We need a column palletizing robot: four axes, an arm that rides up and down a column, and a carton clamp on the end. It's for packing halls where two people now stack cartons all day. It takes cartons from one conveyor and fills pallets around it, so it has to swing 300 degrees and put the wrist 1,700 mm out from the column's axis. The rating is 100 kg at the wrist flange, gripper included, and cartons weigh up to 50 kg. They are 300 or 400 mm across the sides we grip. The common one is 310 mm high, a few only 200. We stack four layers of the common one on a 150 mm pallet, 300 cartons an hour, each back on its spot within 2 mm. Some customers will fit their own tool, so the flange must be ISO 9409-1-125-6-M10.

Halls are low and crowded: nothing above 3,200 mm, a base that fits an 800 x 800 mm patch of floor, and under 1,000 kg so an ordinary forklift can bring it in. Expect cardboard dust and two shifts a day. There is 380 V three-phase, with 7.2 kW for the drives, and air at 0.6 MPa. The cabinet and fence stand apart and aren't your job, but the arm must be able to make a category 1 stop to IEC 60204-1.

We'll build about 200 a year and I want the build cost near 15,000 euros. We have an ordinary machine-builder's shop: welding, machining, sheet metal, painting and assembly. Foundries, forges, moulders, extruders, gear cutters, platers and rubber and plastics firms are all within a day's drive, and we buy drives and pneumatics from catalogues.

## Design

**What a loaded arm asks of the column**

1. **Load case.** I take 100 kg at the wrist with the lift accelerating at 3 m/s², so each kilogram weighs 12.8 N. I estimate 42 kg for the outer arm and 90 kg for the carriage with the inner arm. With the arm straight, the column's foot sees (100 x 1.93 + 42 x 1.48 + 90 x 0.6) x 12.8 = about 4,000 N m.

2. **A folding arm, not a sliding beam.** A beam that reaches 1,700 mm by sliding pushes its tail out behind the column when it pulls in, and that tail sweeps the hall. Two links of 1,018 and 915 mm reach 1,933 mm and fold beside the column. Both hinges are vertical, so bearings carry the weight and the motors only accelerate it.

3. **Travel.** Four layers end at 150 + 4 x 310 = 1,390 mm, and a carried carton must pass over them. A travel of 1,500 mm takes the fingers' carrying face from 37 to 1,537 mm above the floor.

**A column that also hides its counterweight**

4. **Welded plate.** An iron casting 2.4 m long needs a pattern, and iron has about half of steel's stiffness. The price aim favours laser-cut S235: 8 mm plate, 285 x 250 mm, with tabs on the inner web that place the sides. Its second moment is about 130 million mm⁴, so 100 kg at full reach lowers the wrist only 0.3 mm through the column's bending. Two 80 x 20 bars carry the rails and are milled after welding.

5. **Rack lift.** A 32 mm screw with 20 mm lead would turn at 2,250 rpm for 750 mm/s. Over a 1.9 m span it whirls at about 1,500. A module 3 rack has no such limit.

6. **Counterweight.** Eight flame-cut slabs, about 111 kg in all with yoke and rods, hang behind the web on two 6 mm ropes. The drive then holds 121 kg instead of 232. It needs 121 x 9.81 + 343 x 3 = 2,220 N and is rated at 3,700. The brake holds 16 x 10 / 0.036 = 4,440 N, 1.9 times the loaded carriage even with the ropes off.

7. **Guides.** Two size 30 rails carry four blocks, 300 mm apart in height. The arm's moment puts about 6 kN on each.

**Turning, with the cables through the middle**

8. **J1.** Fourteen lines must cross a joint that turns 330 degrees. Outside, they would be wrapped round the pedestal. A hollow cycloidal reducer lets them rise through a 46 mm liner, with 1.1 m free to twist 150 degrees per metre each way. The motor therefore stands 110 mm behind the axis and drives through a 24:86 gear pair. That pair is ahead of the 34.86:1 reducer, so its 0.24 mm of backlash is only about 0.15 mm at the wrist.

9. **Torque, axis by axis.**
   - J1: 1,500 N m on about 520 kg m² reaches 72 deg/s in about 0.44 s. The reducer is rated 1,960 N m, and 8,800 N m in tilt against 4,000, or about 7,100 with J1 and elbow at full speed at the top of the travel.
   - Elbow: 410 N m reaches 145 deg/s in about 0.6 s. With the arm straight, J1's ramp asks another 2.9 x (100 x 0.915 x 1.93 + 42 x 0.46 x 1.48) = about 600 of it, and the elbow's start adds about 860 to J1's 1,500. Both axes' peak torques must be shown to cover that, or the ramps lengthened. Tilt is (100 x 0.915 + 42 x 0.46) x 12.8 = 1,420 N m against 1,670. This is why the lift is held to 3 m/s².
   - Wrist: about 50 N m for a 0.3 s ramp, against 75. I estimate 560 N m of tilt at full speed, against 882.

10. **End stops.** At full speed J1 carries about 410 J, too much for a 25 mm pad. Cams and switches slow it to 18 deg/s before the ends, which leaves 26 J. The elbow works the same way, but its cam starts only 26 degrees before the pad, and at 4.2 rad/s² it needs 44 to stop. That cam must be lengthened. The lift has hydraulic absorbers.

**An arm of two tubes**

11. **Inner arm.** 120 x 80 x 5 mm tube. When the elbow is bent the load twists it, and a closed section takes that at about 16 MPa away from its openings. The weakest section, at the cable and hand holes, sees about 1,800 N m and 65 MPa. Gussets and ribs spread the root over the carriage plate.

12. **Outer arm.** 100 x 70 x 8 mm tube, with about 42 MPa at its first large holes. It is welded through its full wall to a turned drum.

**Holding a carton three ways**

13. **Clamp, fingers, presser.** A 63 mm cylinder pulls one jaw with 1,680 N. At a friction of 0.3 both faces hold 1,000 N, against 640 for a 50 kg carton. Full speed on J1 and elbow adds 735 sideways, about 975 in all, so the friction must be measured on real cartons or the speed cut. Four hooked fingers reach 22 mm under one edge of the carton in case it slips, and a presser steadies the lid. The jaws open from 286 to 436 mm. The moving jaw is screwed from 6061-T6, because welding would soften it.

**How each family is made, at 200 a year**

- Column, pedestal and arms: laser- or flame-cut plate and sawn tube, welded, then bored and faced, each in its own fixture. Seats need stock to skim.
- Elbow drum, heads, sheave, hub, tool flange and locking pin: turned.
- Gears: hobbed 42CrMo4, induction-hardened.
- Hood and rear cover: 2 mm DC01, bent and welded. Small covers: flat stainless sheet.
- Gripper plates: laser-cut aluminium on sawn 40 x 80 profile.
- Bought: servos, reducers, gearbox, rails, rack, bellows, drag chain, ropes, cylinders, valves, sensors.

**Cables and air**

From the column's foot the lines for the lift drive and the arm rise in a conduit and hang in a drag chain to the carriage. Those that go further cross elbow and wrist in loops. The last gland can lag 36 degrees each way, so its conduit stays beside the arm. Valves sit on the gripper and keep their position without current.

**Assembly and service**

1. Anchor the pedestal; fit harness clamp, stop, sleeve, reducer, wheel and ring.
2. Stand the column on the ring and screw it down; fit the J1 servo through the rear door.
3. Fit rails, rack and stops; lower the weight onto its rests, with a 40 mm block on each buffer so that the ropes reach; fit the sheave.
4. Set the carriage on its blocks, fasten the ropes' ends to it, screw it down and pin it to the column at the top of its travel, as the counterweight is the heavier until the arm is on; then fit oiler, gearbox and lift servo from the front.
5. Fit elbow drive, outer arm, wrist drive and flange.
6. Build the gripper on the bench and hang it by four screws; then park the locking pin.
7. Lay cables; fit chain and bellows; lower the lift a little and take out the weight's blocks; fit covers; set zeros.

The lift gearbox comes out forwards with the arm in place. The lift's brake goes with it, and carriage, arm and gripper outweigh the counterweight, so a 24 mm locking pin holds the carriage first, even with the ropes off. It goes through the carriage plate into the column's rail seat, at the bottom of the travel for the gearbox and at the top for the ropes. If the drive can't take the carriage there, a forklift under the arm does, with the brake released. All 232 kg put 2,280 N on the pin at 54 mm, which is about 90 MPa. In work it is parked the other way round, and its short end shuts the plate's hole. The rope ends are reached through a hatch with the lift at its top. The weight then hangs 40 mm above its buffers and would drop that far when freed, so a 40 mm block goes on each buffer, through the rear door, before the lift goes up, and comes out afterwards. Bellows keep dust off the rails, and a felt pinion oils the rack.

**Check against the brief**

- 100 kg at the flange: not yet shown for normal moves. The lift alone gives 1,420 N m of tilt at the elbow against 1,670. If J1 starts at the same moment with the elbow at 90 degrees, its rated torque would bring that reducer up to its rating and its peak torque would take it past, so the controller holds J1 to 2.9 rad/s² in every pose, starting or stopping. That is its 0.44 s ramp. With the load 0.5 m below the reducer, J1 then adds 100 x 2.9 x 1.018 x 0.5 = about 150 N m along the outer arm. Across it, J1 and the elbow's own start give 100 x (2.9 + 4.2) x 0.915 x 0.5 = about 325. Together that is √(1,570² + 325²) = about 1,600, only 4% under the rating and on estimated masses: the arm must be weighed, or a larger reducer fitted. Missed when the lift crashes into its lower end or a brake drops at speed: see below.
- 50 kg cartons: met by weight; the gripper weighs about 42 kg, which leaves 58. The grip at full speed is to be tested.
- 300 and 400 mm cartons: met, with 18 mm a side at 400. Those 200 mm high: met, the jaws cover their upper 128 mm.
- Reach 1,700 mm: met, 1,933. Swing 300 degrees: met, 330.
- Four layers: met, 1,537 mm against 1,390.
- 300 an hour: to be tested. It leaves 12 s for each carton.
- Within 2 mm: to be tested.
- Height: met, 2,904 mm. Base: met, 609 x 710 mm with its sockets. Mass: met by estimate, about 825 kg.
- 7.2 kW: not shown. The motors' rated outputs, 2.3 + 3 + 1.5 + 0.4, use it all before losses, so the controller must cap their joint draw. Air at 0.6 MPa: met; the clamp force assumes it.
- Flange: met, with the standard's 160 mm rim. A rim of 145 mm, like the wrist reducer's, would save about half a kilogram, but a tool could then centre only on the 80 mm pilot. The six M10 and the pin are as asked. Two shifts in dust: to be tested, and fatigue at the tubes' holes and welds, at 4,800 cartons a day, to be worked out before release.
- Category 1 stop: to be tested with the cabinet. Three axes have brakes; the wrist relies on its drive. At 2.9 rad/s² J1 needs about 16 degrees to stop from full speed, and has 18 between its switch and its pad, so the stop circuit must answer within 0.03 s.
- 15,000 euros: not costed; a priced parts list is due. Welded plate, flame-cut weights and catalogue drives serve it.

Trade-offs I accept, except the last, which stays open:

- The presser reaches only cartons 300 to 340 mm high. Lower ones rely on clamp and fingers.
- The fingers need 22 mm free below the carton to swing, so the last drop is on the clamp alone.
- With the elbow at 90 degrees, 100 kg twists the inner tube and lowers the wrist about 2 mm. Positions must be taught under load.
- If the lift runs into its lower absorber at full speed and load, it stops at 11 m/s² or more. The elbow reducer then sees about 2,300 N m, above its rating, and must be inspected. A brake dropped at speed also exceeds 3 m/s². The reducer maker's limit for short shocks must be shown to cover both cases, or the elbow takes a larger reducer whose limit does, with a heavier head and drum.

The elbow reducer in the model that follows is still the one described here, and this open point holds up its release.

design.py (build123d, millimetres) builds the pieces and their assembly, and ends with product, the parts list, where each made piece names the folder of its shop programs. Part 1 of 6:

FILE: design.py
"""Four-axis column palletizing robot, 100 kg, with a carton clamp."""

import functools
import math
from collections import namedtuple

from build123d import *


def ring(count, circle, start=0):
    """Points on a bolt circle."""
    return [polar(circle / 2, start + 360 * k / count) for k in range(count)]


def polar(radius, angle):
    return radius * math.cos(math.radians(angle)), radius * math.sin(math.radians(angle))


def corners(across, along, centre=(0, 0)):
    return [(centre[0] + i * across / 2, centre[1] + j * along / 2) for i in (-1, 1) for j in (-1, 1)]


# ---- Screws: coarse pitch, clearance hole, counterbore (across, deep), cap head
PITCH = {3: 0.5, 4: 0.7, 5: 0.8, 6: 1, 8: 1.25, 10: 1.5, 12: 1.75, 16: 2}
CLEAR = {3: 3.4, 4: 4.5, 5: 5.5, 6: 6.6, 8: 9, 10: 11, 12: 13.5, 16: 18}
SINK = {5: (9.5, 6), 6: (11, 7), 8: (15, 9), 10: (18, 11), 12: (20, 13)}
CAP_HEAD = {3: 5.5, 4: 7, 5: 8.5, 6: 10, 8: 13, 10: 16, 12: 18}
BUTTON_HEAD = {4: (7.6, 2.2), 5: (9.5, 2.75), 6: (10.5, 3.3), 8: (14, 4.4)}
CLINCH_HOLE = 5.4  # for an M4 self-clinching nut
LEAD = 1  # lead-in on seats and spigots
PLAY = 0.04  # comes off a spigot's diameter
SKIM = 1  # milled off a seat after welding
ZERO_D, ZERO_DEPTH = 4, 8  # a pin in each of two holes, one above the other, sets a joint's zero
CUSHION_D, CUSHION_H = 25, 12  # the pads on the stops of J1 and the elbow
DRAIN_D, DRAIN_PITCH, DRAIN_L, DRAIN_GROOVE_D = 16, 1.5, 10, 40  # a DIN 906 plug under each reducer, and the O-ring round its way

BASE_TURN, ELBOW_TURN, GRIPPER_TURN = 24, -65, 287

# ---- Working ranges; the stops lie beyond them
J1_RANGE, ELBOW_RANGE, ELBOW_OVERRUN = 165, (-127, 135), 3  # the elbow folds less toward the drag chain
LIFT_UP, LIFT_DOWN, LIFT_OVERRUN = 170, 1330, 7

# ---- AC servos, to the catalogue's mounting sizes
Servo = namedtuple("Servo", "frame flange pilot spigot circle screw shaft key end_screw reach length cap cap_length stack brake")
J1_SERVO = Servo(130, 12, 110, 6, 145, 8, 22, 6, 6, 58, 205, 78, 35, 105, 36)
LIFT_SERVO = J1_SERVO._replace(length=190, stack=92)
ELBOW_SERVO = J1_SERVO._replace(length=141, stack=52, brake=28)
WRIST_SERVO = Servo(60, 7, 50, 5, 70, 5, 14, 5, 4, 30, 95, 56, 25, 55, 0)
SHOULDER = 9  # of a 130 servo's shaft, from its flange
PLUG_LENGTH, SOCKET_LENGTH, POWER_SOCKET, ENCODER_SOCKET = 55, 12, 23, 17

# ---- Base; heights from the floor
PLATE_X, PLATE_Y, PLATE_T = 590, 710, 20
ANCHORS = corners(460, 590)
SPARE_ANCHORS = [(0, 295), (0, -295), *corners(480, 196)]
PEDESTAL_D, PEDESTAL_TOP = 406, 160
PEDESTAL_WALL, PEDESTAL_TOP_T, SHEET = 10, 35, 2
SHELL_H = PEDESTAL_TOP - PEDESTAL_TOP_T - PLATE_T
SHELL_DOOR, SHELL_DOOR_H = 50, 85  # the cables' way in, degrees wide
J1_SWITCH_R, J1_SWITCH_AT, J1_SWITCH_H, J1_SWITCH_HOLES = 178, 144, 44, [(0, -17), (0, 17)]  # the home switch
J1_STOP_R, J1_STOP_AT, J1_STOP_L, J1_STOP_W, J1_STOP_H, HORN_X, HORN_W, HORN_H = 176, 216, 45, 64, 42, -4, 22, 76
J1_STOP_HOLES, J1_STOP_PIN, J1_LIMIT_HOLES, HORN_PAD = [(8, -21), (8, 21)], [(8, 0)], [(-14, -22), (-14, 22)], [(9, 63)]
BOX_X, BOX_HALF, BOX_H, BOX_DEPTH = 285, 150, 130, 146
BOX_FEET = [(x, y) for x in (190, 243) for y in (-135, 135)]
LID_SCREW = (215, 11)  # along the base, and down from the box's rim
INLETS, INLET_Z, INLET_HOLES = (-68, 68), 75, corners(103, 32)  # size 16B panel housings
AIR_INLET_Z = 30
BASE_EARTH, COLUMN_EARTH, EARTH_LUG_T = (256, -70), (-85, 30), 1
BOARD_AT, BOARD_X, BOARD_Y, BOARD_T, BOARD_LIFT = (238, 84), 70, 64, 1.6, 8
BOARD_HOLES = corners(BOARD_X - 9, BOARD_Y - 9)
BOARD_SOCKETS = {"cabinet": (0, 23), "gripper": (0, -23), "home": (-26, -10), "left": (-26, 11), "right": (-26, 0.5), "low": (-13, 11), "high": (-13, 0.5), "elbow": (-13, -10)}
HARNESS_D, CLAMP_W, CLAMP_H, CLAMP_T, CLAMP_SEAT, CLAMP_HOLES = 42, 86, 66, 30, 62.5, [(0, -33), (0, 33)]  # DIN 3015 group 6
BASE_CLAMP_X, CLAMP_FOOT_T, CLAMP_FOOT_W, CLAMP_FOOT_SCREWS, COLUMN_CLAMP_Z = 130, 8, 40, [(220, 0), (245, 0)], 65

# ---- J1: hollow cycloidal reducer; heights from the pedestal's top
J1_CARRIER_D, J1_CARRIER_BORE, J1_RECESS, J1_HEIGHT = 240, 110, 3, 112
J1_CASE_D, J1_BAND_H = 300, 90
J1_FLANGE_D, J1_PILOT_D = 344, 280
J1_CARRIER_SCREWS, J1_CARRIER_PIN = ring(12, 190, 15), [polar(95, 0)]
J1_CASE_SCREWS = ring(12, 318, 15)  # the reducer's own ring of holes
COLUMN_SCREW_R = 165
J1_PROUD_SCREWS = [polar(COLUMN_SCREW_R, s * a) for s in (1, -1) for a in (30, 82, 90, 98, 155)] + [polar(COLUMN_SCREW_R, 180)]
J1_SUNK_SCREWS, J1_DOWELS = ([polar(COLUMN_SCREW_R, s * a) for s in (1, -1)] for a in (60, 120))
RING_TOOLING = [(x, y) for x, y in J1_PROUD_SCREWS if min(abs(x), abs(y)) > 50]
J1_PORTS, J1_PORT_Z, J1_DRAIN_AT, J1_DRAIN_Z = (125, 0), 45, 90, 16  # the nipple and the relief valve, and the drain in the pedestal's top
SLEEVE_D, SLEEVE_BORE, SLEEVE_H, SLEEVE_FOOT, SLEEVE_SPIGOT, SLEEVE_SCREWS = 60, 52, 198, 5, 4, ring(4, 86, 45)
SLEEVE_FLANGE_D, SLEEVE_GROOVE_D, CARRIER_GROOVE_D = 100, 70, 222  # O-rings under the sleeve and the carrier
LINER_BORE, LINER_PLAY, LINER_COLLAR, LINER_OUT, LINER_ROUND = 46, 0.3, 4, 4, 2.5
J1_MODULE, WHEEL_TEETH, J1_PINION_TEETH, BACKLASH = 2, 86, 24, 0.12
J1_MOTOR_X = J1_MODULE * (WHEEL_TEETH + J1_PINION_TEETH) / 2
WHEEL_Z, WHEEL_W, WHEEL_BORE, WHEEL_SCREWS = 125, 24, 76, ring(6, 94)
J1_PINION_W, J1_PINION_L, J1_PINION_HUB = 26, 52, 36
RING_D, RING_H = 372, 70
RING_RELIEF_D, RING_RELIEF_H = J1_PILOT_D + 1, 24  # above the pilot
RING_RECESS = J1_HEIGHT - J1_BAND_H
RING_GROOVE_D, GROOVE_W, GROOVE_DEPTH = 290, 4, 2.3  # for a 3 mm O-ring
DOG_AT = J1_STOP_AT - 180  # opposite the stop in the middle of the range
DOG_X, DOG_W, DOG_T, DOG_H, NOSE_W, DOG_HOLES = 174, 44, 20, 40, 26, (30, 56)
J1_CAM_R, J1_CAM_HALF, J1_CAM_T, J1_CAM_HOLES = (157, 170), 22, 4, [(DOG_X + DOG_T / 2, y) for y in (-6, 6)]  # its half length in degrees
FLANGE_D, FLANGE_T = 435, 25
SERVO_RECESS, PINION_HOLE = 8, 56
SEAL_D, SEAL_W = 75, 8  # shaft seal 60 x 75 x 8
O_RING_CORNER = 2  # a three-cornered seat round a pilot, for a cord of 1.5
RING_SEAT = (J1_PILOT_D - 4, RING_D + 2)  # under the flange
FLANGE_TOOLING = ring(2, 410)  # under the covers; they hold the flange while that seat is faced
FOOT_Z = PEDESTAL_TOP + J1_BAND_H + RING_H + FLANGE_T - SKIM

# ---- Column; heights from its foot
COLUMN_H, FRONT, BACK, HALF, WEB_X = 2400, -125, 160, 125, -42
WALL = 8
INSIDE = HALF - WALL
TAB_PLAY, TABS = 0.25, [(95, 60)] + [(245 + 250 * k, 110) for k in range(9)]  # the height and the length of each
ACCESS_AT, ACCESS_W, ACCESS_H, ACCESS_T = (65, 170), 76, 195, 1.5
ACCESS_SCREWS = corners(ACCESS_W - 14, ACCESS_H - 14, ACCESS_AT)
FOOT_RIBS_X, FOOT_RIB_T, FOOT_RIB_H = (-100, 106), 10, 565
COLUMN_RIBS = (420, 900, 1380, 1860)
EYE_AT, BOSS_D, BOSS_H = (-68, 1955), 36, 20
SPARE_TAPS = [(x, z) for x in (-22, 60, 144) for z in (656, 696)]
HOOD_SCREWS = [(x, z) for x in (-52, 2, 144) for z in (2350, 2385)]
DATUM_X, DATUM_Z, DATUM_HOLES, DATUM_T = -114, (260, 1697), (-11, 11), 10
MOTOR_DOOR_W, MOTOR_DOOR_H = 190, 415
HATCH_Z, HATCH_W, HATCH_H, HATCH_LAP = 740, 110, 220, 15  # in the back, at the ropes' ends when the lift is at its top
HATCH_HOLES = corners(HATCH_W + HATCH_LAP, HATCH_H + HATCH_LAP)
WEB_WINDOW = (-30, 150)  # for the leads of the lift's switches
SEAT_X, SEAT_T, SEAT_W = -135, 20, 80
SEAT_IN = INSIDE - SEAT_W
RAIL_Y, RAIL_Z, RAIL_COUNT = 95, 290, 26
Guide = namedtuple("Guide", "width height pitch end screw sink block_w block_l block_h holes thread port")
LIFT_GUIDE = Guide(28, 26, 80, 20, 8, 12, 60, 97, 45, corners(40, 40), 10, 34)  # size 30 profile rail
JAW_GUIDE = Guide(20, 17.5, 60, 20, 5, 8.5, 44, 92, 30, corners(50, 32), 7, 0)  # size 20 profile rail, long block
RAIL_SCREWS = [RAIL_Z + LIFT_GUIDE.end + LIFT_GUIDE.pitch * k for k in range(RAIL_COUNT)]
CARRIAGE_Z, CARRIAGE_H, CARRIAGE_T = 1675, 405, 30
DRIVE_Z = 330  # the lift pinion, above the carriage's lower edge
LIFT_MODULE, LIFT_TEETH, LIFT_PINION_W, LIFT_PINION_L, LIFT_PINION_HUB, LIFT_SHAFT, LIFT_KEY = 3, 24, 28, 43, 48, 32, 10
TOOTH = math.pi * LIFT_MODULE
LIFT_RADIUS = LIFT_MODULE * LIFT_TEETH / 2
RACK_TEETH, RACK_SIZE, RACK_HOLE_Y = 181, 29, 53
RACK_Z = CARRIAGE_Z + DRIVE_Z - 157 * TOOTH
RACK_SCREWS, RACK_DOWELS = [40 + 125 * k for k in range(14)], (100, 1600)
LEDGE, LEDGE_H = (LIFT_RADIUS - LIFT_MODULE + RACK_SIZE, RAIL_Y - LIFT_GUIDE.width / 2), 3  # the rack and the master rail bear on its two sides
STOP_Y, STOP_L, STOP_H, STOP_SCREW_Y, STOP_HOLES = (-79, -24), 70, 50, -67, (12, 35, 58)
SHOCK_AT, SHOCK_D, SHOCK_L, SHOCK_STROKE, SHOCK_OUT = (-41, 31), 25, 100, 25, 45
LIFT_ENDS = (CARRIAGE_Z - LIFT_DOWN, CARRIAGE_Z + CARRIAGE_H + LIFT_UP)
STOP_Z = (LIFT_ENDS[0] - LIFT_OVERRUN - SHOCK_OUT, LIFT_ENDS[1] + LIFT_OVERRUN + SHOCK_OUT)
LIMIT_Y, LIMIT_PAST, LIMIT_OUT, LIMIT_L = -53, 7, 10, 45  # the switches see a lug just past the range, and have 13 free ahead of them
LIMIT_Z = (LIFT_ENDS[0] - LIMIT_PAST, LIFT_ENDS[1] + LIMIT_PAST)

# ---- Counterweight
SHEAVE_X, SHEAVE_Z, SHEAVE_R, SHEAVE_D, SHEAVE_W, ROPE_Y, ROPE_GROOVE = -51, 2435, 110, 238, 44, 12, 6.5  # the hood stands 4 off the rim, and keeps the ropes in
AXLE_D, AXLE_L, AXLE_FLAT, AXLE_SCREW_Y, BEARING_D, BEARING_W = 25, 160, 10, 60, 52, 15  # 6205 bearings
PAD_T, PAD_IN = SHEAVE_Z - AXLE_FLAT - COLUMN_H, SEAT_IN + 4
WEIGHT_X, WEIGHT_Z = SHEAVE_X + SHEAVE_R, 500
SLAB_X, SLAB_Y, SLAB_T, SLABS, SHOE_T, SHOE_PLAY, YOKE_T, TIE_Y = 166, 214, 50, 8, 15, 2.5, 20, 70
STACK_H = SLABS * SLAB_T + 2 * SHOE_T + YOKE_T
LOW_SHOE, SPRING_ROOM = 3, 90  # the slabs under the lower shoe, which stays above the motor door; the slot in the top slab
YOKE_EYES = [(0, -39), (0, 39)]  # for two M12 eye bolts
TERMINAL_H, ROPE_SPRING_H, ROPE_SPRING_SQUEEZE, SPRING_WASHER_T = 60, 25, 2, 2.5
REST_AT, REST_SIZE, REST_T, BUFFER_H = (-42, 93), 40, 20, 25
REST_Z = WEIGHT_Z - LIFT_UP - LIFT_OVERRUN - SHOCK_STROKE - 8 - BUFFER_H  # the ropes stay taut through the shock absorber's whole stroke

# ---- Covers
BELLOWS_FRONT, BELLOWS_BACK, BELLOWS_HALF, FOLD, FOLDS, BRACKET_T = -238, -128, 148, 18, (38, 34), 3
BELLOWS_Z = (35, 2395)
FLANK, CLOTH = 27, 1.5  # half a fold; the upper cover shuts to 104, and has 110 at the end of the shock absorber's stroke
BRACKET_IN, BRACKET_SCREW_Y, BRACKET_SCREW_Z = 84, 100, 22
HOOD_Z, HOOD_STEP, BAND_FRONT, BAND_HALF, BAND_BACK = 2332, 2405, -242, 152, -136
HOOD = [(-228, HOOD_STEP), (-228, 2443), (-177, 2560), (52, 2560), (102, 2450), (102, HOOD_STEP), (BACK + SHEET, HOOD_STEP), (BACK + SHEET, HOOD_Z)]
REAR = [(BACK + 1, 437), (215, 437), (332, 257), (332, 80), (240, 1), (BACK + 20, 1)]
REAR_HALF, REAR_SCREW_Y, REAR_SCREW_Z = 97, 110, (40, 220, 400)

# ---- Drag chain, 30 x 48 inside; its turns are counted from the fixed end
CHAIN_X, CHAIN_Y, CHAIN_Z, CHAIN_PITCH, CHAIN_W, CHAIN_H, CHAIN_BEND = -50, 253, 1040, 45, 60, 36, 30
CHAIN_TURNS = [0] * 4 + [3, 4, 4, 5, 7, 16, 26, 29, 29, 24, 15, 8, 3, 2] + [1] * 5 + [0] * 2 + [1] * 5 + [0] * 4
CHAIN_END_HOLES = (32, 52)
CHAIN_PLATE_Y = CHAIN_Y + CHAIN_W / 2 + 2
STAY_X, STAY_TOP, STAY_H, STAY_T, STAY_WINDOW = -105, 1255, 80, 6, 32
STAY_SCREWS = corners(24, 50, (STAY_X + 40, STAY_TOP - STAY_H / 2))
CLIP_X, CLIP_Z, CLIP_OUT, TRUNK_D = 62, (527, 966), 33, 42
HANGER_X, HANGER_Z, HANGER_H, HANGER_BAR_T = -328, 128, 36, 16
HANGER_END = CHAIN_PLATE_Y - STAY_T
HANGER_SCREWS = [(120, HANGER_Z), (HANGER_END - 16, HANGER_Z - 9), (HANGER_END - 16, HANGER_Z + 9)]
HANGER_SLOTS = [(x, -32) for x in (30, 45, 60)]  # for cable ties
REGULATOR_AT, REGULATOR_HOLES = (-255, 218), (-18, 18)

# ---- Carriage and inner arm; heights from the carriage's lower edge
BLOCK_SINK = 3
CARRIAGE_BACK = SEAT_X - LIFT_GUIDE.block_h + BLOCK_SINK
CARRIAGE_FACE = CARRIAGE_BACK - CARRIAGE_T
BLOCKS = [(y, z) for y in (-RAIL_Y, RAIL_Y) for z in (55, 355)]
BLOCK_SCREWS = [(y + u, z + v) for y, z in BLOCKS for u, v in LIFT_GUIDE.holes]
BLOCK_SHOULDERS = (LIFT_GUIDE.block_w / 2 + 1 - RAIL_Y, RAIL_Y - LIFT_GUIDE.block_w / 2)  # the blocks on the master rail bear on theirs
BLOCK_SCREW_SINK, CARRIAGE_PLUGS = 12, [(-105, 200), (105, 200)]
LOCK_AT, LOCK_D, LOCK_STUB, LOCK_REACH, LOCK_FLANGE_D, LOCK_FLANGE_T, LOCK_HOLES = (-60, 215), 24, 26, 90, 50, 10, (-18.5, 18.5)  # the locking pin
LOCK_SCREWS = [(LOCK_AT[0], LOCK_AT[1] + d) for d in LOCK_HOLES]
LOCK_Z = [CARRIAGE_Z + lift + LOCK_AT[1] for lift in (-LIFT_DOWN, LIFT_UP)]  # its holes in the stop seat, for each end of the lift's range
GEARBOX_SQUARE, GEARBOX_FLANGE_T, GEARBOX_PILOT, GEARBOX_SCREWS, GEARBOX_L = 115, 35, 110, ring(4, 130, 45), 105
POCKET, POCKET_CORNER, POCKET_DEPTH = GEARBOX_SQUARE + 3, 9, 8  # for the gearbox's flange
ADAPTER_Z, ADAPTER_LIP, ADAPTER_SCREWS = 55, 3, ring(4, 96)  # the motor's adapter comes off, and bares the gearbox's screws
FELT_TEETH = 18
FELT_RADIUS = LIFT_MODULE * FELT_TEETH / 2
OILER_AT, OILER_HOLE, OILER_W, OILER_H, OILER_FLANGE_T, OILER_SCREWS = (LIFT_RADIUS - FELT_RADIUS, DRIVE_Z - 10.5 * TOOTH), 62, 82, 66, 6, corners(66, 50)
OILER_WALL, OILER_T = 4, 10
LUG_L, LUG_H, LUG_FROM, LUG_TO, LUG_SCREWS, LUG_PIN, LUG_ROW = 30, 30, -63, 22, (0, -24, -54), -39, 4
LUG_Z = (LUG_H / 2, CARRIAGE_H - LUG_H / 2)
SKIRT_SCREWS, SKIRT_HOLES, FRAME_SCREW_Y = (55, 215, 355), [(SEAT_X - LIFT_GUIDE.port, z) for z in (142, 290)], 70
ELBOW_X, INNER_W, INNER_H, INNER_CORNER, INNER_Z = -1018, 120, 80, 10, 132
INNER_WALL, OUTER_WALL, HEAD_FLOOR, DRUM_FLOOR, WRIST_FLOOR = 5, 8, 44, 20, 40
GUSSET_T, GUSSETS_Z, GUSSET_L = 8, (102, 146), 290
ARM_RIB_T, ARM_RIB_Y, ARM_RIB_L, ARM_RIB_H = 10, 44, 320, 82
ARM_INLET_X, INNER_GLAND_X, GROMMET_X, GROMMET_D, HAND_HOLE_D = -268, -694, -828, 50, 52
ARM_INLET = (70, 32)  # the slot that takes the cables into the arm
INNER_HAND_HOLE_X, INNER_HAND_HOLE_D = -817, 60
HEAD_D, HEAD_Z, HEAD_H, HEAD_SLOPE = 215, 71, 101, 20
HEAD_PORT_Z, HEAD_PORTS = 34, (70, 110)  # the nipple and the relief valve
STRIKER_T, STRIKER_TOP, ELBOW_STOP_W, ELBOW_STOP_R, ELBOW_PAD_R = 25, 20, 25, 141, 128
ELBOW_STOP_Z = INNER_Z - INNER_H / 2 - HEAD_Z - CUSHION_D / 2
ELBOW_CAM, ELBOW_CAM_T = (-11, 26), 6  # from and to, in degrees ahead of where the striker meets the pad
ZONE_D, ZONE_L, ZONE_GAP, ZONE_LEAD_AT, ZONE_GROMMET_D = 8, 40, 1.2, (136, 25), 10  # the switch in the striker that sees those cams
ZONE_R = HEAD_D / 2 + ELBOW_CAM_T + ZONE_GAP
GLAND_PLATE_L, GLAND_PLATE_W, GLAND_PLATE_T, GLAND_HOLES, GLAND_THREAD, GLAND_H = 90, 56, 10, (-33, 33), 32, 35
CONDUIT_D = 34

# ---- Elbow reducer and outer arm; heights from the underside of the elbow head
ELBOW_PILOT, ELBOW_RECESS, ELBOW_FLANGE_D, ELBOW_FLANGE_T, ELBOW_SCREWS = 160, 27, 190, 12, ring(16, 175, 11.25)
ELBOW_OUTPUT_D, ELBOW_OUTPUT_Z, DRUM_SCREWS, DRUM_PIN = 128, -43, ring(8, 96, 22.5), [polar(48, 0)]
DRUM_D, DRUM_Z, DRUM_H = 194, -123, 100
DRUM_BORE, DRUM_LIP = 124, 10  # a thick wall bears the tube's lower flange
DRUM_DRAINS = ring(2, 148, 90)  # they also hold the drum while its seat is faced
OUTER_L, OUTER_W, OUTER_H, OUTER_CORNER, OUTER_Z = 915, 100, 70, 12, -70
OUTER_GLANDS, OUTER_HAND_HOLES, OUTER_GUSSET_L = (192, 693), (192, 405, 790), 320

# ---- Wrist; heights from the underside of the wrist head
WRIST_Z, WRIST_D, WRIST_H = -111, 150, 84
WRIST_GREASE_Z, WRIST_PORTS, WRIST_PORT_Z, WRIST_PORT_D = 30, (90, 270), 54, 25
WRIST_PILOT, WRIST_RECESS, WRIST_FLANGE_D, WRIST_FLANGE_T, WRIST_SCREWS = 123, 25, 145, 12, ring(16, 135, 11.25)
WRIST_OUTPUT_D, WRIST_OUTPUT_Z, OUTPUT_SCREWS, OUTPUT_PIN, SMALL_PILOT = 105, -38, ring(8, 60, 22.5), [polar(30, 0)], 30
TOOL_D, TOOL_T, TOOL_H, TOOL_PILOT, TOOL_RECESS = 160, 17, 34, 80, 5  # ISO 9409-1-125-6-M10 tool flange
TOOL_SCREWS, TOOL_DOWEL, TOOL_NECK_D = ring(6, 125, 30), [polar(62.5, 0)], 84
HUB_T, HUB_H, NECK_D, HUB_SCREWS = 15, 50, 80, ring(4, 56, 45)
HUB_SPIGOT, HUB_PIN = 34, [polar(28, 0)]  # through the hub plate into the gripper
HUB_PLATE_W, HUB_PLATE_T, GRIPPER_SCREWS = 190, 20, corners(110, 160)  # the gripper comes off whole by these four
OUTRIGGER_R = 120
SWIVEL, SWIVEL_R, SWIVEL_AT, SWIVEL_PIN_L = 36, 60, 120, 12  # the outrigger's play each way, and its pin
SWIVEL_PIN = [polar(SWIVEL_R, SWIVEL_AT)]

# ---- Gripper; heights from the top of its frame, x toward the moving jaw
TOP_PLATE_L, TOP_PLATE_T = 140, 20
GRIPPER_Z = WRIST_OUTPUT_Z - TOOL_H - HUB_H - HUB_PLATE_T - TOP_PLATE_T
FRAME_FROM, FRAME_TO, FRAME_HALF, PROFILE_W, PROFILE_H, SLOT_W, SLOT_LIP, SLOT_DEPTH = -215, 325, 205, 40, 80, 8.2, 4.3, 12.2
PROFILE_Y, SLOTS_Z = FRAME_HALF - PROFILE_W / 2, (-20, -60)
END_SCREWS = [(s * PROFILE_Y, z) for s in (-1, 1) for z in SLOTS_Z]
TOP_SCREWS = corners(90, 2 * PROFILE_Y)
CORNER_SCREWS = [(x, s * PROFILE_Y) for x in (FRAME_FROM + 15, FRAME_TO - 15) for s in (-1, 1)]
JAW_T, FIXED_T, MOVING_T, BEAM_T, BACKING_T, FACING_T, FACING_TOP = 10, 15, 12, 15, 1.5, 3, -118
MOVING_FACE = JAW_T - MOVING_T
FIXED_BOTTOM, FIXED_WINDOW = -388, 54
FIXED_WINDOWS = [(82 * i, z) for i in range(-2, 3) for z in (-125, -220, -315)]
FIXED_SCREWS = [(y, z) for y in (-196, -41, 41, 196) for z in (-140, -255, -373)]
JAW_X, JAW_OPEN, JAW_SHUT, JAW_TOP, JAW_BOTTOM, JAW_WINDOW = 212, 20, 130, -110, -378, 68
JAW_WINDOWS = [(y, z) for y in (-160.5, -53.5, 53.5, 160.5) for z in (-211, -311)]
JAW_SCREWS = [(y, z) for y in (-196, 0, 196) for z in (-140, -255, -365)]
JAW_RAIL_COUNT, BEAM_L, BEAM_HALF, BLOCK_X = 5, 80, 210, 46
JAW_RAIL_X = FRAME_TO - (JAW_RAIL_COUNT - 1) * JAW_GUIDE.pitch - 2 * JAW_GUIDE.end
BEAM_Z = -PROFILE_H - JAW_GUIDE.block_h
JAW_BLOCK_SCREWS = [(BLOCK_X + u, s * PROFILE_Y + v) for s in (-1, 1) for u, v in JAW_GUIDE.holes]
RAM_Z, RAM_L, RAM_SCREWS, ROD_LUG_X, ROD_LUG_T = -42, 271, corners(56.5, 56.5), 14, 20  # ISO 15552, bore 63
RAM_BOSS_D, RAM_BOSS_H, ROD_END, ROD_WASHER_T = 45, 4, 32, 3  # ISO 15552, bore 63
JAW_GUSSET_Y, EAR_T, EYE_W = 120, 8, 15
BEAM_UNDER = BEAM_Z - BEAM_T
GUSSET_FACE_HOLES, GUSSET_TOP_HOLES, BEARER_HOLES, EAR_HOLES, ROD_LUG_HOLES = (-14, -42), (28, 52), (19, 35), (-12, 12), (-30, 0, 30)
PIVOT, FINGER_SHAFT_D, FINGER_FLAT, BEARER_Y, BEARER_T, BUSH_D, BUSH_FLANGE = (29, -372), 20, 7, 89, 20, 23, 1.5
FINGERS_Y, FINGER_W, FINGER_T, FINGER_DROP, FINGER_REACH, FINGER_HOLES, FINGER_SWING = (-177, -59, 59, 177), 56, 4, 82, 58, (-16, 16), 85
LEVER_R, LEVER_ANGLE, CYLINDER_EYE, PIN_D = 42, 70, (62, -140), 10
LEVER_PIN = (PIVOT[0] + polar(LEVER_R, LEVER_ANGLE)[0], PIVOT[1] + polar(LEVER_R, LEVER_ANGLE)[1])
CYLINDER_L = math.dist(CYLINDER_EYE, LEVER_PIN)
FINGER_STROKE = math.dist(CYLINDER_EYE, [p + q for p, q in zip(PIVOT, polar(LEVER_R, LEVER_ANGLE - FINGER_SWING))]) - CYLINDER_L
TIE_X, TIE_W, TIE_T, TIE_COLUMNS, TIE_ROWS, TIE_TOP_ROW = -20, 84, 8, (-35, 35), (-20, -40, -60), 9
TWIN_W, TWIN_BOTTOM, TWIN_RODS, PRESSER_STROKE, PRESSER_Z, PRESSER_T = 32, -92, (-17, 17), 40, -104, 6  # it reaches cartons 300 to 340 high
TWIN_Y = FRAME_HALF - PROFILE_W - TWIN_W / 2
PRESSER_SCREWS = corners(60, 2 * TWIN_Y)
VALVES_Y, VALVE_HOLES = -146, (-52, 52)
RELIEF_Y, RELIEF_HOLES = 135, (-24, 24)  # the presser's regulator
PRESSURE_AT = (-45, -16)  # the pressure switch, on the valve island
CARTON_AT, CARTON_D, CARTON_L, CARTON_OUT = (52, 111), 18, 50, 6  # the sensor that looks down on the carton


# ---------------------------------------------------------------- Features
WAYS = {"+X": (1, 0, 0), "-X": (-1, 0, 0), "+Y": (0, 1, 0), "-Y": (0, -1, 0), "+Z": (0, 0, 1), "-Z": (0, 0, -1)}
UP = (Align.CENTER, Align.CENTER, Align.MIN)


def spots(way, level, points=((0, 0),)):
    """Places on a face that looks along way; the points give the two other coordinates."""
    k = "XYZ".index(way[1])
    return [Plane((*p[:k], level, *p[k:]), x_dir=(0, 1, 0) if k == 0 else (1, 0, 0), z_dir=WAYS[way]).location for p in points]


def radial(radius, z, angles):
    return [Rot(0, 0, a) * spots("+X", radius, [(0, z)])[0] for a in angles]


def in_plan(place, points):
    return [tuple((place * Pos(*p)).position)[:2] for p in points]


def outline(*points):
    """A flat shape; a third number rounds that corner."""
    area = sum(a[0] * b[1] - a[1] * b[0] for a, b in zip(points, points[1:] + points[:1]))
    face = Face(Wire.make_polygon([tuple(p[:2]) for p in (points if area > 0 else points[::-1])]))
    for x, y, radius in (p for p in points if len(p) > 2 and p[2]):
        face = face.fillet_2d(radius, [face.vertices().sort_by_distance((x, y, 0))[0]])
    return face


def chamfered(points):
    """A turned profile (r, z), where a third number chamfers that corner."""
    result = []
    for before, corner, after in zip(points[-1:] + points[:-1], points, points[1:] + points[:1]):
        size = corner[2] if len(corner) > 2 else 0
        for other in (before, after) if size else (before,):
            share = size / math.dist(corner[:2], other[:2])
            result.append(tuple(c + (o - c) * share for c, o in zip(corner[:2], other[:2])))
    return result


def turn(points, mode=Mode.ADD):
    revolve(Plane.XZ * outline(*chamfered(list(points))), Axis.Z, mode=mode)


def disc(d, z0, z1, mode=Mode.ADD):
    with Locations((0, 0, z0)):
        Cylinder(d / 2, z1 - z0, align=UP, mode=mode)


def block(x, y, z, mode=Mode.ADD):
    with Locations((sum(x) / 2, sum(y) / 2, sum(z) / 2)):
        Box(abs(x[1] - x[0]), abs(y[1] - y[0]), abs(z[1] - z[0]), mode=mode)


def bore(places, *steps):
    """Cuts a round hole of the profile (r, depth) at each place."""
    points = [(0, 0), *[(r, -depth) for r, depth in steps]]
    if steps[-1][0]:
        points.append((0, -steps[-1][1]))
    tool = Solid.revolve(Plane.XZ * outline(*points), 360, Axis.Z)
    with Locations(*places):
        add(tool, mode=Mode.SUBTRACT)


def point(d, angle=140):
    """How far a drill's tip runs ahead."""
    return d / 2 / math.tan(math.radians(angle / 2))


def hole(places, d, depth):
    bore(places, (d / 2, 0), (d / 2, depth))


def blind(places, d, depth):
    """A tapped hole that ends in its drill's point."""
    core, deeper = d - PITCH[d], depth + 3 * PITCH[d]
    bore(places, (d / 2, 0), (d / 2, depth), (core / 2, depth), (core / 2, deeper), (0, deeper + point(core)))


def dowel_hole(places, d, depth):
    core = d - 0.3
    bore(places, (d / 2, 0), (d / 2, depth), (core / 2, depth), (core / 2, depth + 1), (0, depth + 1 + point(core)))


def zero_hole(radius, z, angle):
    bore(radial(radius, z, [angle]), (ZERO_D / 2, 0), (ZERO_D / 2, ZERO_DEPTH), (0, ZERO_DEPTH + point(ZERO_D)))


def counterbore(places, m, depth, sunk=None):
    wide, sunk = SINK[m][0], sunk or SINK[m][1]
    bore(places, (wide / 2, 0), (wide / 2, sunk), (CLEAR[m] / 2, sunk), (CLEAR[m] / 2, depth))


def countersink(places, m, depth):
    bore(places, (1.12 * m, 0), (CLEAR[m] / 2, 1.12 * m - CLEAR[m] / 2), (CLEAR[m] / 2, depth))


def drain_hole(places, depth):
    """M16 x 1.5 for a plug, drilled on to the grease."""
    bore(places, (DRAIN_D / 2, 0), (DRAIN_D / 2, DRAIN_L + 2), ((DRAIN_D - DRAIN_PITCH) / 2, DRAIN_L + 2), ((DRAIN_D - DRAIN_PITCH) / 2, depth))


def groove(d, z):
    """For a 3 mm O-ring, from z upward."""
    inner, outer = (d - GROOVE_W) / 2, (d + GROOVE_W) / 2
    turn([(inner, z), (outer, z), (outer, z + GROOVE_DEPTH), (inner, z + GROOVE_DEPTH)], Mode.SUBTRACT)


def seat(places, d, depth, lead=LEAD):
    """A bore with a lead-in."""
    bore(places, (d / 2 + lead, 0), (d / 2, lead), (d / 2, depth))


def bend(plane, start, end, angle, t):
    """Bends sheet along start to end, which has the sheet on its right; gives the plane of the flange beyond."""
    a, b = plane.from_local_coords(start), plane.from_local_coords(end)
    edge = Plane(a, x_dir=b - a, z_dir=plane.z_dir)
    axis = Axis(a + plane.z_dir * (2 * t if angle > 0 else -t), edge.x_dir * (1 if angle > 0 else -1))
    revolve(Face(Wire.make_polygon([a, b, b + plane.z_dir * t, a + plane.z_dir * t])), axis, abs(angle))
    turned = lambda v: v.rotate(Axis((0, 0, 0), axis.direction), abs(angle))
    return Plane(axis.position + turned(a - axis.position), x_dir=edge.x_dir, z_dir=turned(plane.z_dir))


def bent_line(points, t, radius, left=False):
    """The corners of one face of a bent strip, with their radii; the metal lies to the right of points."""
    ways = [(Vector(b) - Vector(a)).normalized() for a, b in zip(points, points[1:])]
    line = []
    for p, u, v in zip(points, ways[:1] + ways, ways + ways[-1:]):
        turning, mitre = u.cross(v).Z, (u + v) / (1 + u.dot(v))
        size = 0 if abs(turning) < 1e-9 else radius + t * ((turning < 0) == left)
        line.append((*p, size) if left else (p[0] + t * mitre.Y, p[1] - t * mitre.X, size))
    return line


def strip(points, t, radius):
    return outline(*bent_line(points, t, radius, True), *bent_line(points, t, radius)[::-1])


def teeth(module, count):
    """A spur gear's outline, 20 degree involute, with a tooth on +x."""
    pitch = module * count / 2
    base, root, tip = pitch * math.cos(math.radians(20)), pitch - 1.25 * module, pitch + module
    involute = lambda r: math.tan(a := math.acos(min(base / r, 1))) - a
    half = lambda r: math.degrees((math.pi * module / 2 - BACKLASH) / (2 * pitch) + involute(pitch) - involute(r))
    start, step, edges = max(base, root), 360 / count, []
    radii = [start + (tip - start) * share for share in (0, 0.15, 0.4, 0.7, 1)]
    for k in range(count):
        at = lambda r, side, k=k: polar(r, k * step + side * half(r))
        edges += [Edge.make_spline([Vector(at(r, side)) for r in radii]) for side in (-1, 1)]
        edges.append(Edge.make_three_point_arc(at(tip, -1), at(tip, 0), at(tip, 1)))
        edges.append(Edge.make_three_point_arc(at(root, 1), polar(root, (k + 0.5) * step), at(root, -1, k + 1)))
        if start > root:
            edges += [Edge.make_line(at(root, side), at(start, side)) for side in (-1, 1)]
    return Face(Wire(edges))


def keyway_top(shaft):
    """DIN 6885: from the axis to the floor of the hub's keyway."""
    return shaft / 2 + {14: 2.3, 22: 2.8, 32: 3.3}[shaft]


def keyway(shaft, key, z0, z1):
    block((0, keyway_top(shaft)), (-key / 2, key / 2), (z0, z1), Mode.SUBTRACT)


def key(shaft, width, z0, z1):
    block((0, keyway_top(shaft) - 0.3), (-width / 2 + 0.01, width / 2 - 0.01), (z0, z1))


# ---------------------------------------------------------------- Base
J1_SWITCH, J1_STOP = Rot(0, 0, J1_SWITCH_AT) * Pos(J1_SWITCH_R, 0, 0), Rot(0, 0, J1_STOP_AT) * Pos(J1_STOP_R, 0, 0)
J1_SWITCH_SCREWS, J1_STOP_SCREWS, J1_STOP_DOWEL = in_plan(J1_SWITCH, J1_SWITCH_HOLES), in_plan(J1_STOP, J1_STOP_HOLES), in_plan(J1_STOP, J1_STOP_PIN)
J1_LEADS = in_plan(J1_SWITCH, [(0, 0)]) + in_plan(J1_STOP, J1_LIMIT_HOLES)
BOARD_SCREWS = [(BOARD_AT[0] + x, BOARD_AT[1] + y) for x, y in BOARD_HOLES]


def make_floor_plate():
    with BuildPart() as plate:
        extrude(outline(*[(x, y, 5) for x, y in (corners(PLATE_X, PLATE_Y)[k] for k in (0, 1, 3, 2))]), PLATE_T)
        hole(spots("+Z", PLATE_T, ANCHORS + SPARE_ANCHORS), CLEAR[16], PLATE_T)
        blind(spots("+Z", PLATE_T, [*BOX_FEET, *CLAMP_FOOT_SCREWS, BASE_EARTH]), 6, 13)
        blind(spots("+Z", PLATE_T, BOARD_SCREWS), 3, 9)
    return plate.part


def make_pedestal_shell():
    """Rolled from plate; the seam closes above the cables' door."""
    outer = PEDESTAL_D / 2
    with BuildPart() as shell:
        turn([(outer - PEDESTAL_WALL, 0), (outer, 0), (outer, SHELL_H), (outer - PEDESTAL_WALL, SHELL_H)])
        door = Plane.XZ.rotated((0, 0, -SHELL_DOOR / 2)) * outline((100, 0), (outer + 1, 0), (outer + 1, SHELL_DOOR_H), (100, SHELL_DOOR_H))
        revolve(door, Axis.Z, SHELL_DOOR, mode=Mode.SUBTRACT)
    return shell.part


def make_pedestal_top():
    """Shuts the J1 reducer's grease room from below, so no hole under the reducer goes through; the room's floor drains to the rim."""
    t, floor, sump = PEDESTAL_TOP_T, PEDESTAL_TOP_T - J1_RECESS, (J1_CARRIER_BORE + SLEEVE_FLANGE_D) / 4
    end, core = sump - 6, DRAIN_D - DRAIN_PITCH
    with BuildPart() as top:
        disc(PEDESTAL_D, 0, t)
        seat(spots("+Z", t), J1_CARRIER_D, J1_RECESS)
        hole(spots("+Z", t), SLEEVE_BORE, t)
        seat(spots("+Z", floor), SLEEVE_D, SLEEVE_SPIGOT + LINER_COLLAR, 0.5)
        drain_hole(radial(PEDESTAL_D / 2, J1_DRAIN_Z, [J1_DRAIN_AT]), PEDESTAL_D / 2 - end)
        bore(radial(end, J1_DRAIN_Z, [J1_DRAIN_AT]), (core / 2, 0), (0, point(core, 118)))
        hole(spots("+Z", floor, [polar(sump, J1_DRAIN_AT)]), 9, floor - J1_DRAIN_Z)
        for d in (SLEEVE_GROOVE_D, CARRIER_GROOVE_D):
            groove(d, floor - GROOVE_DEPTH)
        blind(spots("+Z", floor, J1_CARRIER_SCREWS), 12, 21)
        blind(spots("+Z", floor, SLEEVE_SCREWS), 5, 11)
        dowel_hole(spots("+Z", floor, J1_CARRIER_PIN), 10, 15)
        blind(spots("+Z", t, J1_SWITCH_SCREWS), 5, 15)
        blind(spots("+Z", t, J1_STOP_SCREWS), 10, 21)
        dowel_hole(spots("+Z", t, J1_STOP_DOWEL), 12, 17)
        hole(spots("+Z", t, J1_LEADS[:1]), 9, t)
        hole(spots("+Z", t, J1_LEADS[1:]), 13, t)
    return top.part


def make_j1_stop():
    """The cam passes over two switches, inside the horn; the dog meets a pad on the horn; x is outward."""
    along = (-J1_STOP_L / 2, J1_STOP_L / 2)
    with BuildPart() as stop:
        block(along, (-J1_STOP_W / 2, J1_STOP_W / 2), (0, J1_STOP_H))
        block((HORN_X, along[1]), (-HORN_W / 2, HORN_W / 2), (J1_STOP_H, HORN_H))
        counterbore(spots("+Z", J1_STOP_H, J1_STOP_HOLES), 10, J1_STOP_H)
        hole(spots("+Z", J1_STOP_H, J1_LIMIT_HOLES), 12, J1_STOP_H)  # M12 x 1
        hole(spots("+Y", HORN_W / 2, HORN_PAD), 6, HORN_W)
        dowel_hole(spots("-Z", 0, J1_STOP_PIN), 12, 19)
    return stop.part


def make_clamp_foot():
    """Slides in through the pedestal's door with the harness clamped to it, and is screwed down in the entry box"""
    front, back, end = BASE_CLAMP_X - CLAMP_T / 2, BASE_CLAMP_X + CLAMP_T / 2, CLAMP_FOOT_SCREWS[1][0] + 10
    half = [(front, CLAMP_W / 2, 3), (back, CLAMP_W / 2, 3), (back + 25, CLAMP_FOOT_W / 2, 10), (end, CLAMP_FOOT_W / 2, 5)]
    with BuildPart() as foot:
        extrude(outline(*half, *[(x, -y, r) for x, y, r in half[::-1]]), CLAMP_FOOT_T)
        hole(spots("+Z", CLAMP_FOOT_T, [(BASE_CLAMP_X, y) for _, y in CLAMP_HOLES]), 6, CLAMP_FOOT_T)
        hole(spots("+Z", CLAMP_FOOT_T, CLAMP_FOOT_SCREWS), CLEAR[6], CLAMP_FOOT_T)
    return foot.part


def make_entry_box():
    """Rear wall in the XY plane, y up; the side walls reach the pedestal and stand on two feet."""
    t, edge = SHEET, BOX_HALF - 2 * SHEET
    long, low = BOX_DEPTH - 2 * t, BOX_H - 2 * t
    with BuildPart() as box:
        block((0, edge), (0, BOX_H), (0, t))
        wall = bend(Plane.XY, (edge, BOX_H), (edge, 0), 90, t)
        relief = [(BOX_H, 29), (low - 3, 29), (low - 3, 32), (low, 32), (low, 105), (low - 3, 105), (low - 3, 108), (BOX_H, 108)]
        extrude(wall * outline((0, 0), (BOX_H, 0), *relief, (BOX_H, long), (0, long)), t)
        foot = bend(wall, (low, 105), (low, 32), 90, t)
        extrude(foot * outline((0, 0), (73, 0), (73, 20, 3), (0, 20, 3)), t)
        hole(spots("+Y", t, [(y, BOX_X - x) for x, y in BOX_FEET if y > 0]), CLEAR[6], t)
        hole(spots("+X", BOX_HALF, [(BOX_H - LID_SCREW[1], BOX_X - LID_SCREW[0])]), CLINCH_HOLE, t)
        with Locations((INLETS[1], INLET_Z)):
            block((-43, 43), (-17.5, 17.5), (0, t), Mode.SUBTRACT)
        hole(spots("+Z", t, [(INLETS[1] + x, INLET_Z + y) for x, y in INLET_HOLES]), CLINCH_HOLE, t)
        mirror(about=Plane.YZ)
        hole(spots("+Z", t, [(0, AIR_INLET_Z)]), 16.5, t)
    return box.part


def make_entry_lid():
    t, side, rear, front = SHEET, BOX_HALF - SHEET, BOX_X - SHEET, BOX_X - BOX_DEPTH + 3
    with BuildPart() as lid:
        with BuildSketch():
            add(outline((front, -side), (rear, -side), (rear, side), (front, side)))
            Circle(PEDESTAL_D / 2 + 1, mode=Mode.SUBTRACT)
        extrude(amount=t)
        for start, end in (((front, side), (rear - t, side)), ((rear, side - t), (rear, t - side)), ((rear - t, -side), (front, -side))):
            lip, long = bend(Plane.XY, start, end, -90, t), math.dist(start, end)
            extrude(lip * outline((0, 0), (long, 0), (long, 19, 2), (0, 19, 2)), t)
        hole(spots("+Y", BOX_HALF + t, [(LID_SCREW[0], -LID_SCREW[1] - t)]), CLEAR[4], 2 * (BOX_HALF + t))
    return lid.part


def make_junction_board():
    """Fuses the 24 V supply and shares it out to the valves and the switches"""
    with BuildPart() as board:
        Box(BOARD_X, BOARD_Y, BOARD_T, align=UP)
        hole(spots("+Z", BOARD_T, BOARD_HOLES), 3.2, BOARD_T)
    return board.part


# ---------------------------------------------------------------- J1
SLEEVE = [(SLEEVE_BORE / 2, -SLEEVE_SPIGOT, 0.5), ((SLEEVE_D - PLAY) / 2, -SLEEVE_SPIGOT, 0.5), ((SLEEVE_D - PLAY) / 2, 0), (SLEEVE_FLANGE_D / 2, 0, 0.5), (SLEEVE_FLANGE_D / 2, SLEEVE_FOOT, 0.5),
          (SLEEVE_D / 2, SLEEVE_FOOT), (SLEEVE_D / 2, SLEEVE_H, 1.5), (SLEEVE_BORE / 2, SLEEVE_H, 0.5)]
LINER_R, LINER_ENDS = (SLEEVE_BORE - LINER_PLAY) / 2, (J1_RECESS - PEDESTAL_TOP_T - LINER_OUT, SLEEVE_H + LINER_OUT)
LINER_SEAT = (-SLEEVE_SPIGOT - LINER_COLLAR, -SLEEVE_SPIGOT - 0.1)
LINER = [(LINER_BORE / 2, LINER_ENDS[0]), (LINER_R, LINER_ENDS[0]), (LINER_R, LINER_SEAT[0]), (SLEEVE_D / 2 - 0.5, LINER_SEAT[0]), (SLEEVE_D / 2 - 0.5, LINER_SEAT[1]),
         (LINER_R, LINER_SEAT[1]), (LINER_R, LINER_ENDS[1]), (LINER_BORE / 2, LINER_ENDS[1])]


def gear_blank(bore_d, module, count, width, hub=None, length=None):
    tip = module * (count + 2) / 2
    rest = [(hub / 2, width), (hub / 2, length, 0.5)] if hub else []
    return [(bore_d / 2, 0, 0.5), (tip, 0), (tip, width), *rest, (bore_d / 2, length or width, 0.5)]


WHEEL = gear_blank(WHEEL_BORE, J1_MODULE, WHEEL_TEETH, WHEEL_W)
J1_PINION = gear_blank(J1_SERVO.shaft, J1_MODULE, J1_PINION_TEETH, J1_PINION_W, J1_PINION_HUB, J1_PINION_L)
LIFT_PINION = gear_blank(LIFT_SHAFT, LIFT_MODULE, LIFT_TEETH, LIFT_PINION_W, LIFT_PINION_HUB, LIFT_PINION_L)


def make_cable_sleeve():
    with BuildPart() as sleeve:
        turn(SLEEVE)
        hole(spots("+Z", SLEEVE_FOOT, SLEEVE_SCREWS), CLEAR[5], SLEEVE_FOOT)
    return sleeve.part


def make_sleeve_liner():
    """Acetal, with rounded mouths: keeps the twisting harness off the steel. The sleeve shuts its collar in"""
    with BuildPart() as liner:
        turn(LINER)
        fillet(liner.edges().filter_by(GeomType.CIRCLE).group_by(SortBy.RADIUS)[0], LINER_ROUND)
    return liner.part


def make_j1_wheel():
    with BuildPart() as wheel:
        extrude(teeth(J1_MODULE, WHEEL_TEETH), WHEEL_W, dir=(0, 0, 1))
        seat(spots("+Z", WHEEL_W) + spots("-Z", 0), WHEEL_BORE, WHEEL_W, 0.5)
        hole(spots("+Z", WHEEL_W, WHEEL_SCREWS), CLEAR[6], WHEEL_W)
    return wheel.part


def pinion(module, count, width, hub, length, shaft, key_w):
    with BuildPart() as gear:
        extrude(teeth(module, count), width, dir=(0, 0, 1))
        turn([(0, width), (hub / 2, width), (hub / 2, length, 0.5), (0, length)])
        seat(spots("+Z", length) + spots("-Z", 0), shaft, length, 0.5)
        keyway(shaft, key_w, 0, length)
    return gear.part


def make_j1_pinion():
    return pinion(J1_MODULE, J1_PINION_TEETH, J1_PINION_W, J1_PINION_HUB, J1_PINION_L, J1_SERVO.shaft, J1_SERVO.key)

def make_turntable_ring():
    """Screwed to the reducer by all its twelve holes; the column has tapped holes of its own between them."""
    with BuildPart() as table:
        disc(RING_D, 0, RING_H)
        seat(spots("-Z", 0), J1_FLANGE_D + 1, RING_RECESS)
        seat(spots("-Z", RING_RECESS), J1_PILOT_D, RING_H)
        hole(spots("+Z", RING_H), RING_RELIEF_D, RING_RELIEF_H)
        for z in (RING_RECESS, RING_H - GROOVE_DEPTH):
            groove(RING_GROOVE_D, z)
        counterbore(spots("+Z", RING_H, J1_CASE_SCREWS), 12, RING_H)
        blind(spots("+Z", RING_H, J1_PROUD_SCREWS + J1_SUNK_SCREWS), 12, 24)
        hole(spots("+Z", RING_H, RING_TOOLING), 12 - PITCH[12], RING_H)  # four go through, outside the O-rings, to hold the ring on the mill
        dowel_hole(spots("+Z", RING_H, J1_DOWELS), 10, 18)
        with Locations(Rot(0, 0, DOG_AT)):
            block((DOG_X, RING_D / 2), (-DOG_W / 2, DOG_W / 2), (0, RING_H), Mode.SUBTRACT)
        blind([at for z in DOG_HOLES for at in radial(DOG_X, z, [DOG_AT])], 8, 16)
        grease_way(RING_D / 2, J1_PORT_Z, J1_PORTS, J1_PILOT_D / 2)
    return table.part


def grease_way(radius, z, angles, inner):
    """M6 for a nipple or a relief valve, drilled on through to the grease room."""
    bore(radial(radius, z, angles), (3, 0), (3, 8), (2.5, 8), (2.5, radius - inner + 1))


def make_j1_dog():
    """Lies in a slot in the ring's rim; its nose hangs below the ring."""
    side, nose = (DOG_W - PLAY) / 2, NOSE_W / 2
    half = [(nose, -DOG_H), (nose, -11, 10), (side, 0), (side, RING_H - 1)]
    with BuildPart() as dog:
        extrude(outline(*half, *[(-y, *rest) for y, *rest in half[::-1]]), DOG_T)
        counterbore(spots("+Z", DOG_T, [(0, z) for z in DOG_HOLES]), 8, DOG_T)
        blind(spots("-Y", -DOG_H, [(y, x - DOG_X) for x, y in J1_CAM_HOLES]), 4, 10)
    return dog.part


def make_j1_cam():
    """Screwed under the dog's nose. It covers one of the stop's switches from 150 degrees, and both from 165.7"""
    (inner, outer), end, side = J1_CAM_R, DOG_X + DOG_T - 1, NOSE_W / 2 - 1
    with BuildPart() as cam:
        revolve(Plane.XZ.rotated((0, 0, -J1_CAM_HALF)) * outline((inner, 0), (outer, 0), (outer, J1_CAM_T), (inner, J1_CAM_T)), Axis.Z, 2 * J1_CAM_HALF)
        extrude(outline((inner + 5, -side), (end, -side, 3), (end, side, 3), (inner + 5, side)), J1_CAM_T)
        countersink(spots("-Z", 0, J1_CAM_HOLES), 4, J1_CAM_T)
    return cam.part


# ---------------------------------------------------------------- Column
def servo_screws(servo, centre=(0, 0)):
    return [(centre[0] + x, centre[1] + y) for x, y in ring(4, servo.circle, 45)]


def make_column_flange():
    t, (inner, outer) = FLANGE_T, RING_SEAT
    with BuildPart() as flange:
        disc(FLANGE_D, 0, t)
        turn([(inner / 2, 0), (outer / 2, 0), (outer / 2, SKIM), (inner / 2, SKIM)], Mode.SUBTRACT)
        hole(spots("+Z", t, J1_PROUD_SCREWS), CLEAR[12], t)
        counterbore(spots("+Z", t, J1_SUNK_SCREWS), 12, t)
        hole(spots("+Z", t, FLANGE_TOOLING), CLEAR[8], t)
        seat(spots("+Z", t, [(J1_MOTOR_X, 0)]), J1_SERVO.pilot, SERVO_RECESS, O_RING_CORNER)
        hole(spots("+Z", t, [(J1_MOTOR_X, 0)]), PINION_HOLE, t)
        blind(spots("+Z", t, servo_screws(J1_SERVO, (J1_MOTOR_X, 0))), J1_SERVO.screw, 16)
        hole(spots("+Z", t), SLEEVE_D + 2, t)
        seat(spots("-Z", 0), SEAL_D, SEAL_W)
        dowel_hole(spots("-Z", SKIM, J1_DOWELS), 10, 14)
    return flange.part


DATUM_SCREWS = [(DATUM_X, z + dz) for z in DATUM_Z for dz in DATUM_HOLES]


def column_side(cable_side):
    with BuildPart() as side:
        with BuildSketch():
            add(outline((FRONT, 0), (BACK, 0), (BACK, COLUMN_H), (FRONT, COLUMN_H)))
            for z, long in TABS:
                with Locations((WEB_X + WALL / 2, z)):
                    Rectangle(WALL + TAB_PLAY, long + TAB_PLAY, mode=Mode.SUBTRACT)
            with Locations(ACCESS_AT):
                RectangleRounded(ACCESS_W - 16, ACCESS_H - 36, 8, mode=Mode.SUBTRACT)
        extrude(amount=WALL)
        hole(spots("+Z", WALL, [EYE_AT]), CLEAR[16], WALL)
        hole(spots("+Z", WALL, ACCESS_SCREWS), 4, WALL)
        hole(spots("+Z", WALL, HOOD_SCREWS), 5, WALL)
        if cable_side:
            hole(spots("+Z", WALL, STAY_SCREWS), 6, WALL)
            hole(spots("+Z", WALL, [(CLIP_X, z) for z in CLIP_Z]), 5, WALL)
        else:
            hole(spots("+Z", WALL, SPARE_TAPS), 6, WALL)
            hole(spots("+Z", WALL, DATUM_SCREWS), 4, WALL)
    return side.part


def make_plain_side():
    return column_side(False)


def make_cable_side():
    return column_side(True)


def make_datum_block():
    """The lift's zero is set by measuring from it to the carriage's lower edge."""
    with BuildPart() as datum:
        with BuildSketch():
            RectangleRounded(18, 36, 2)
        extrude(amount=DATUM_T)
        hole(spots("+Z", DATUM_T, [(0, y) for y in DATUM_HOLES]), CLEAR[4], DATUM_T)
    return datum.part
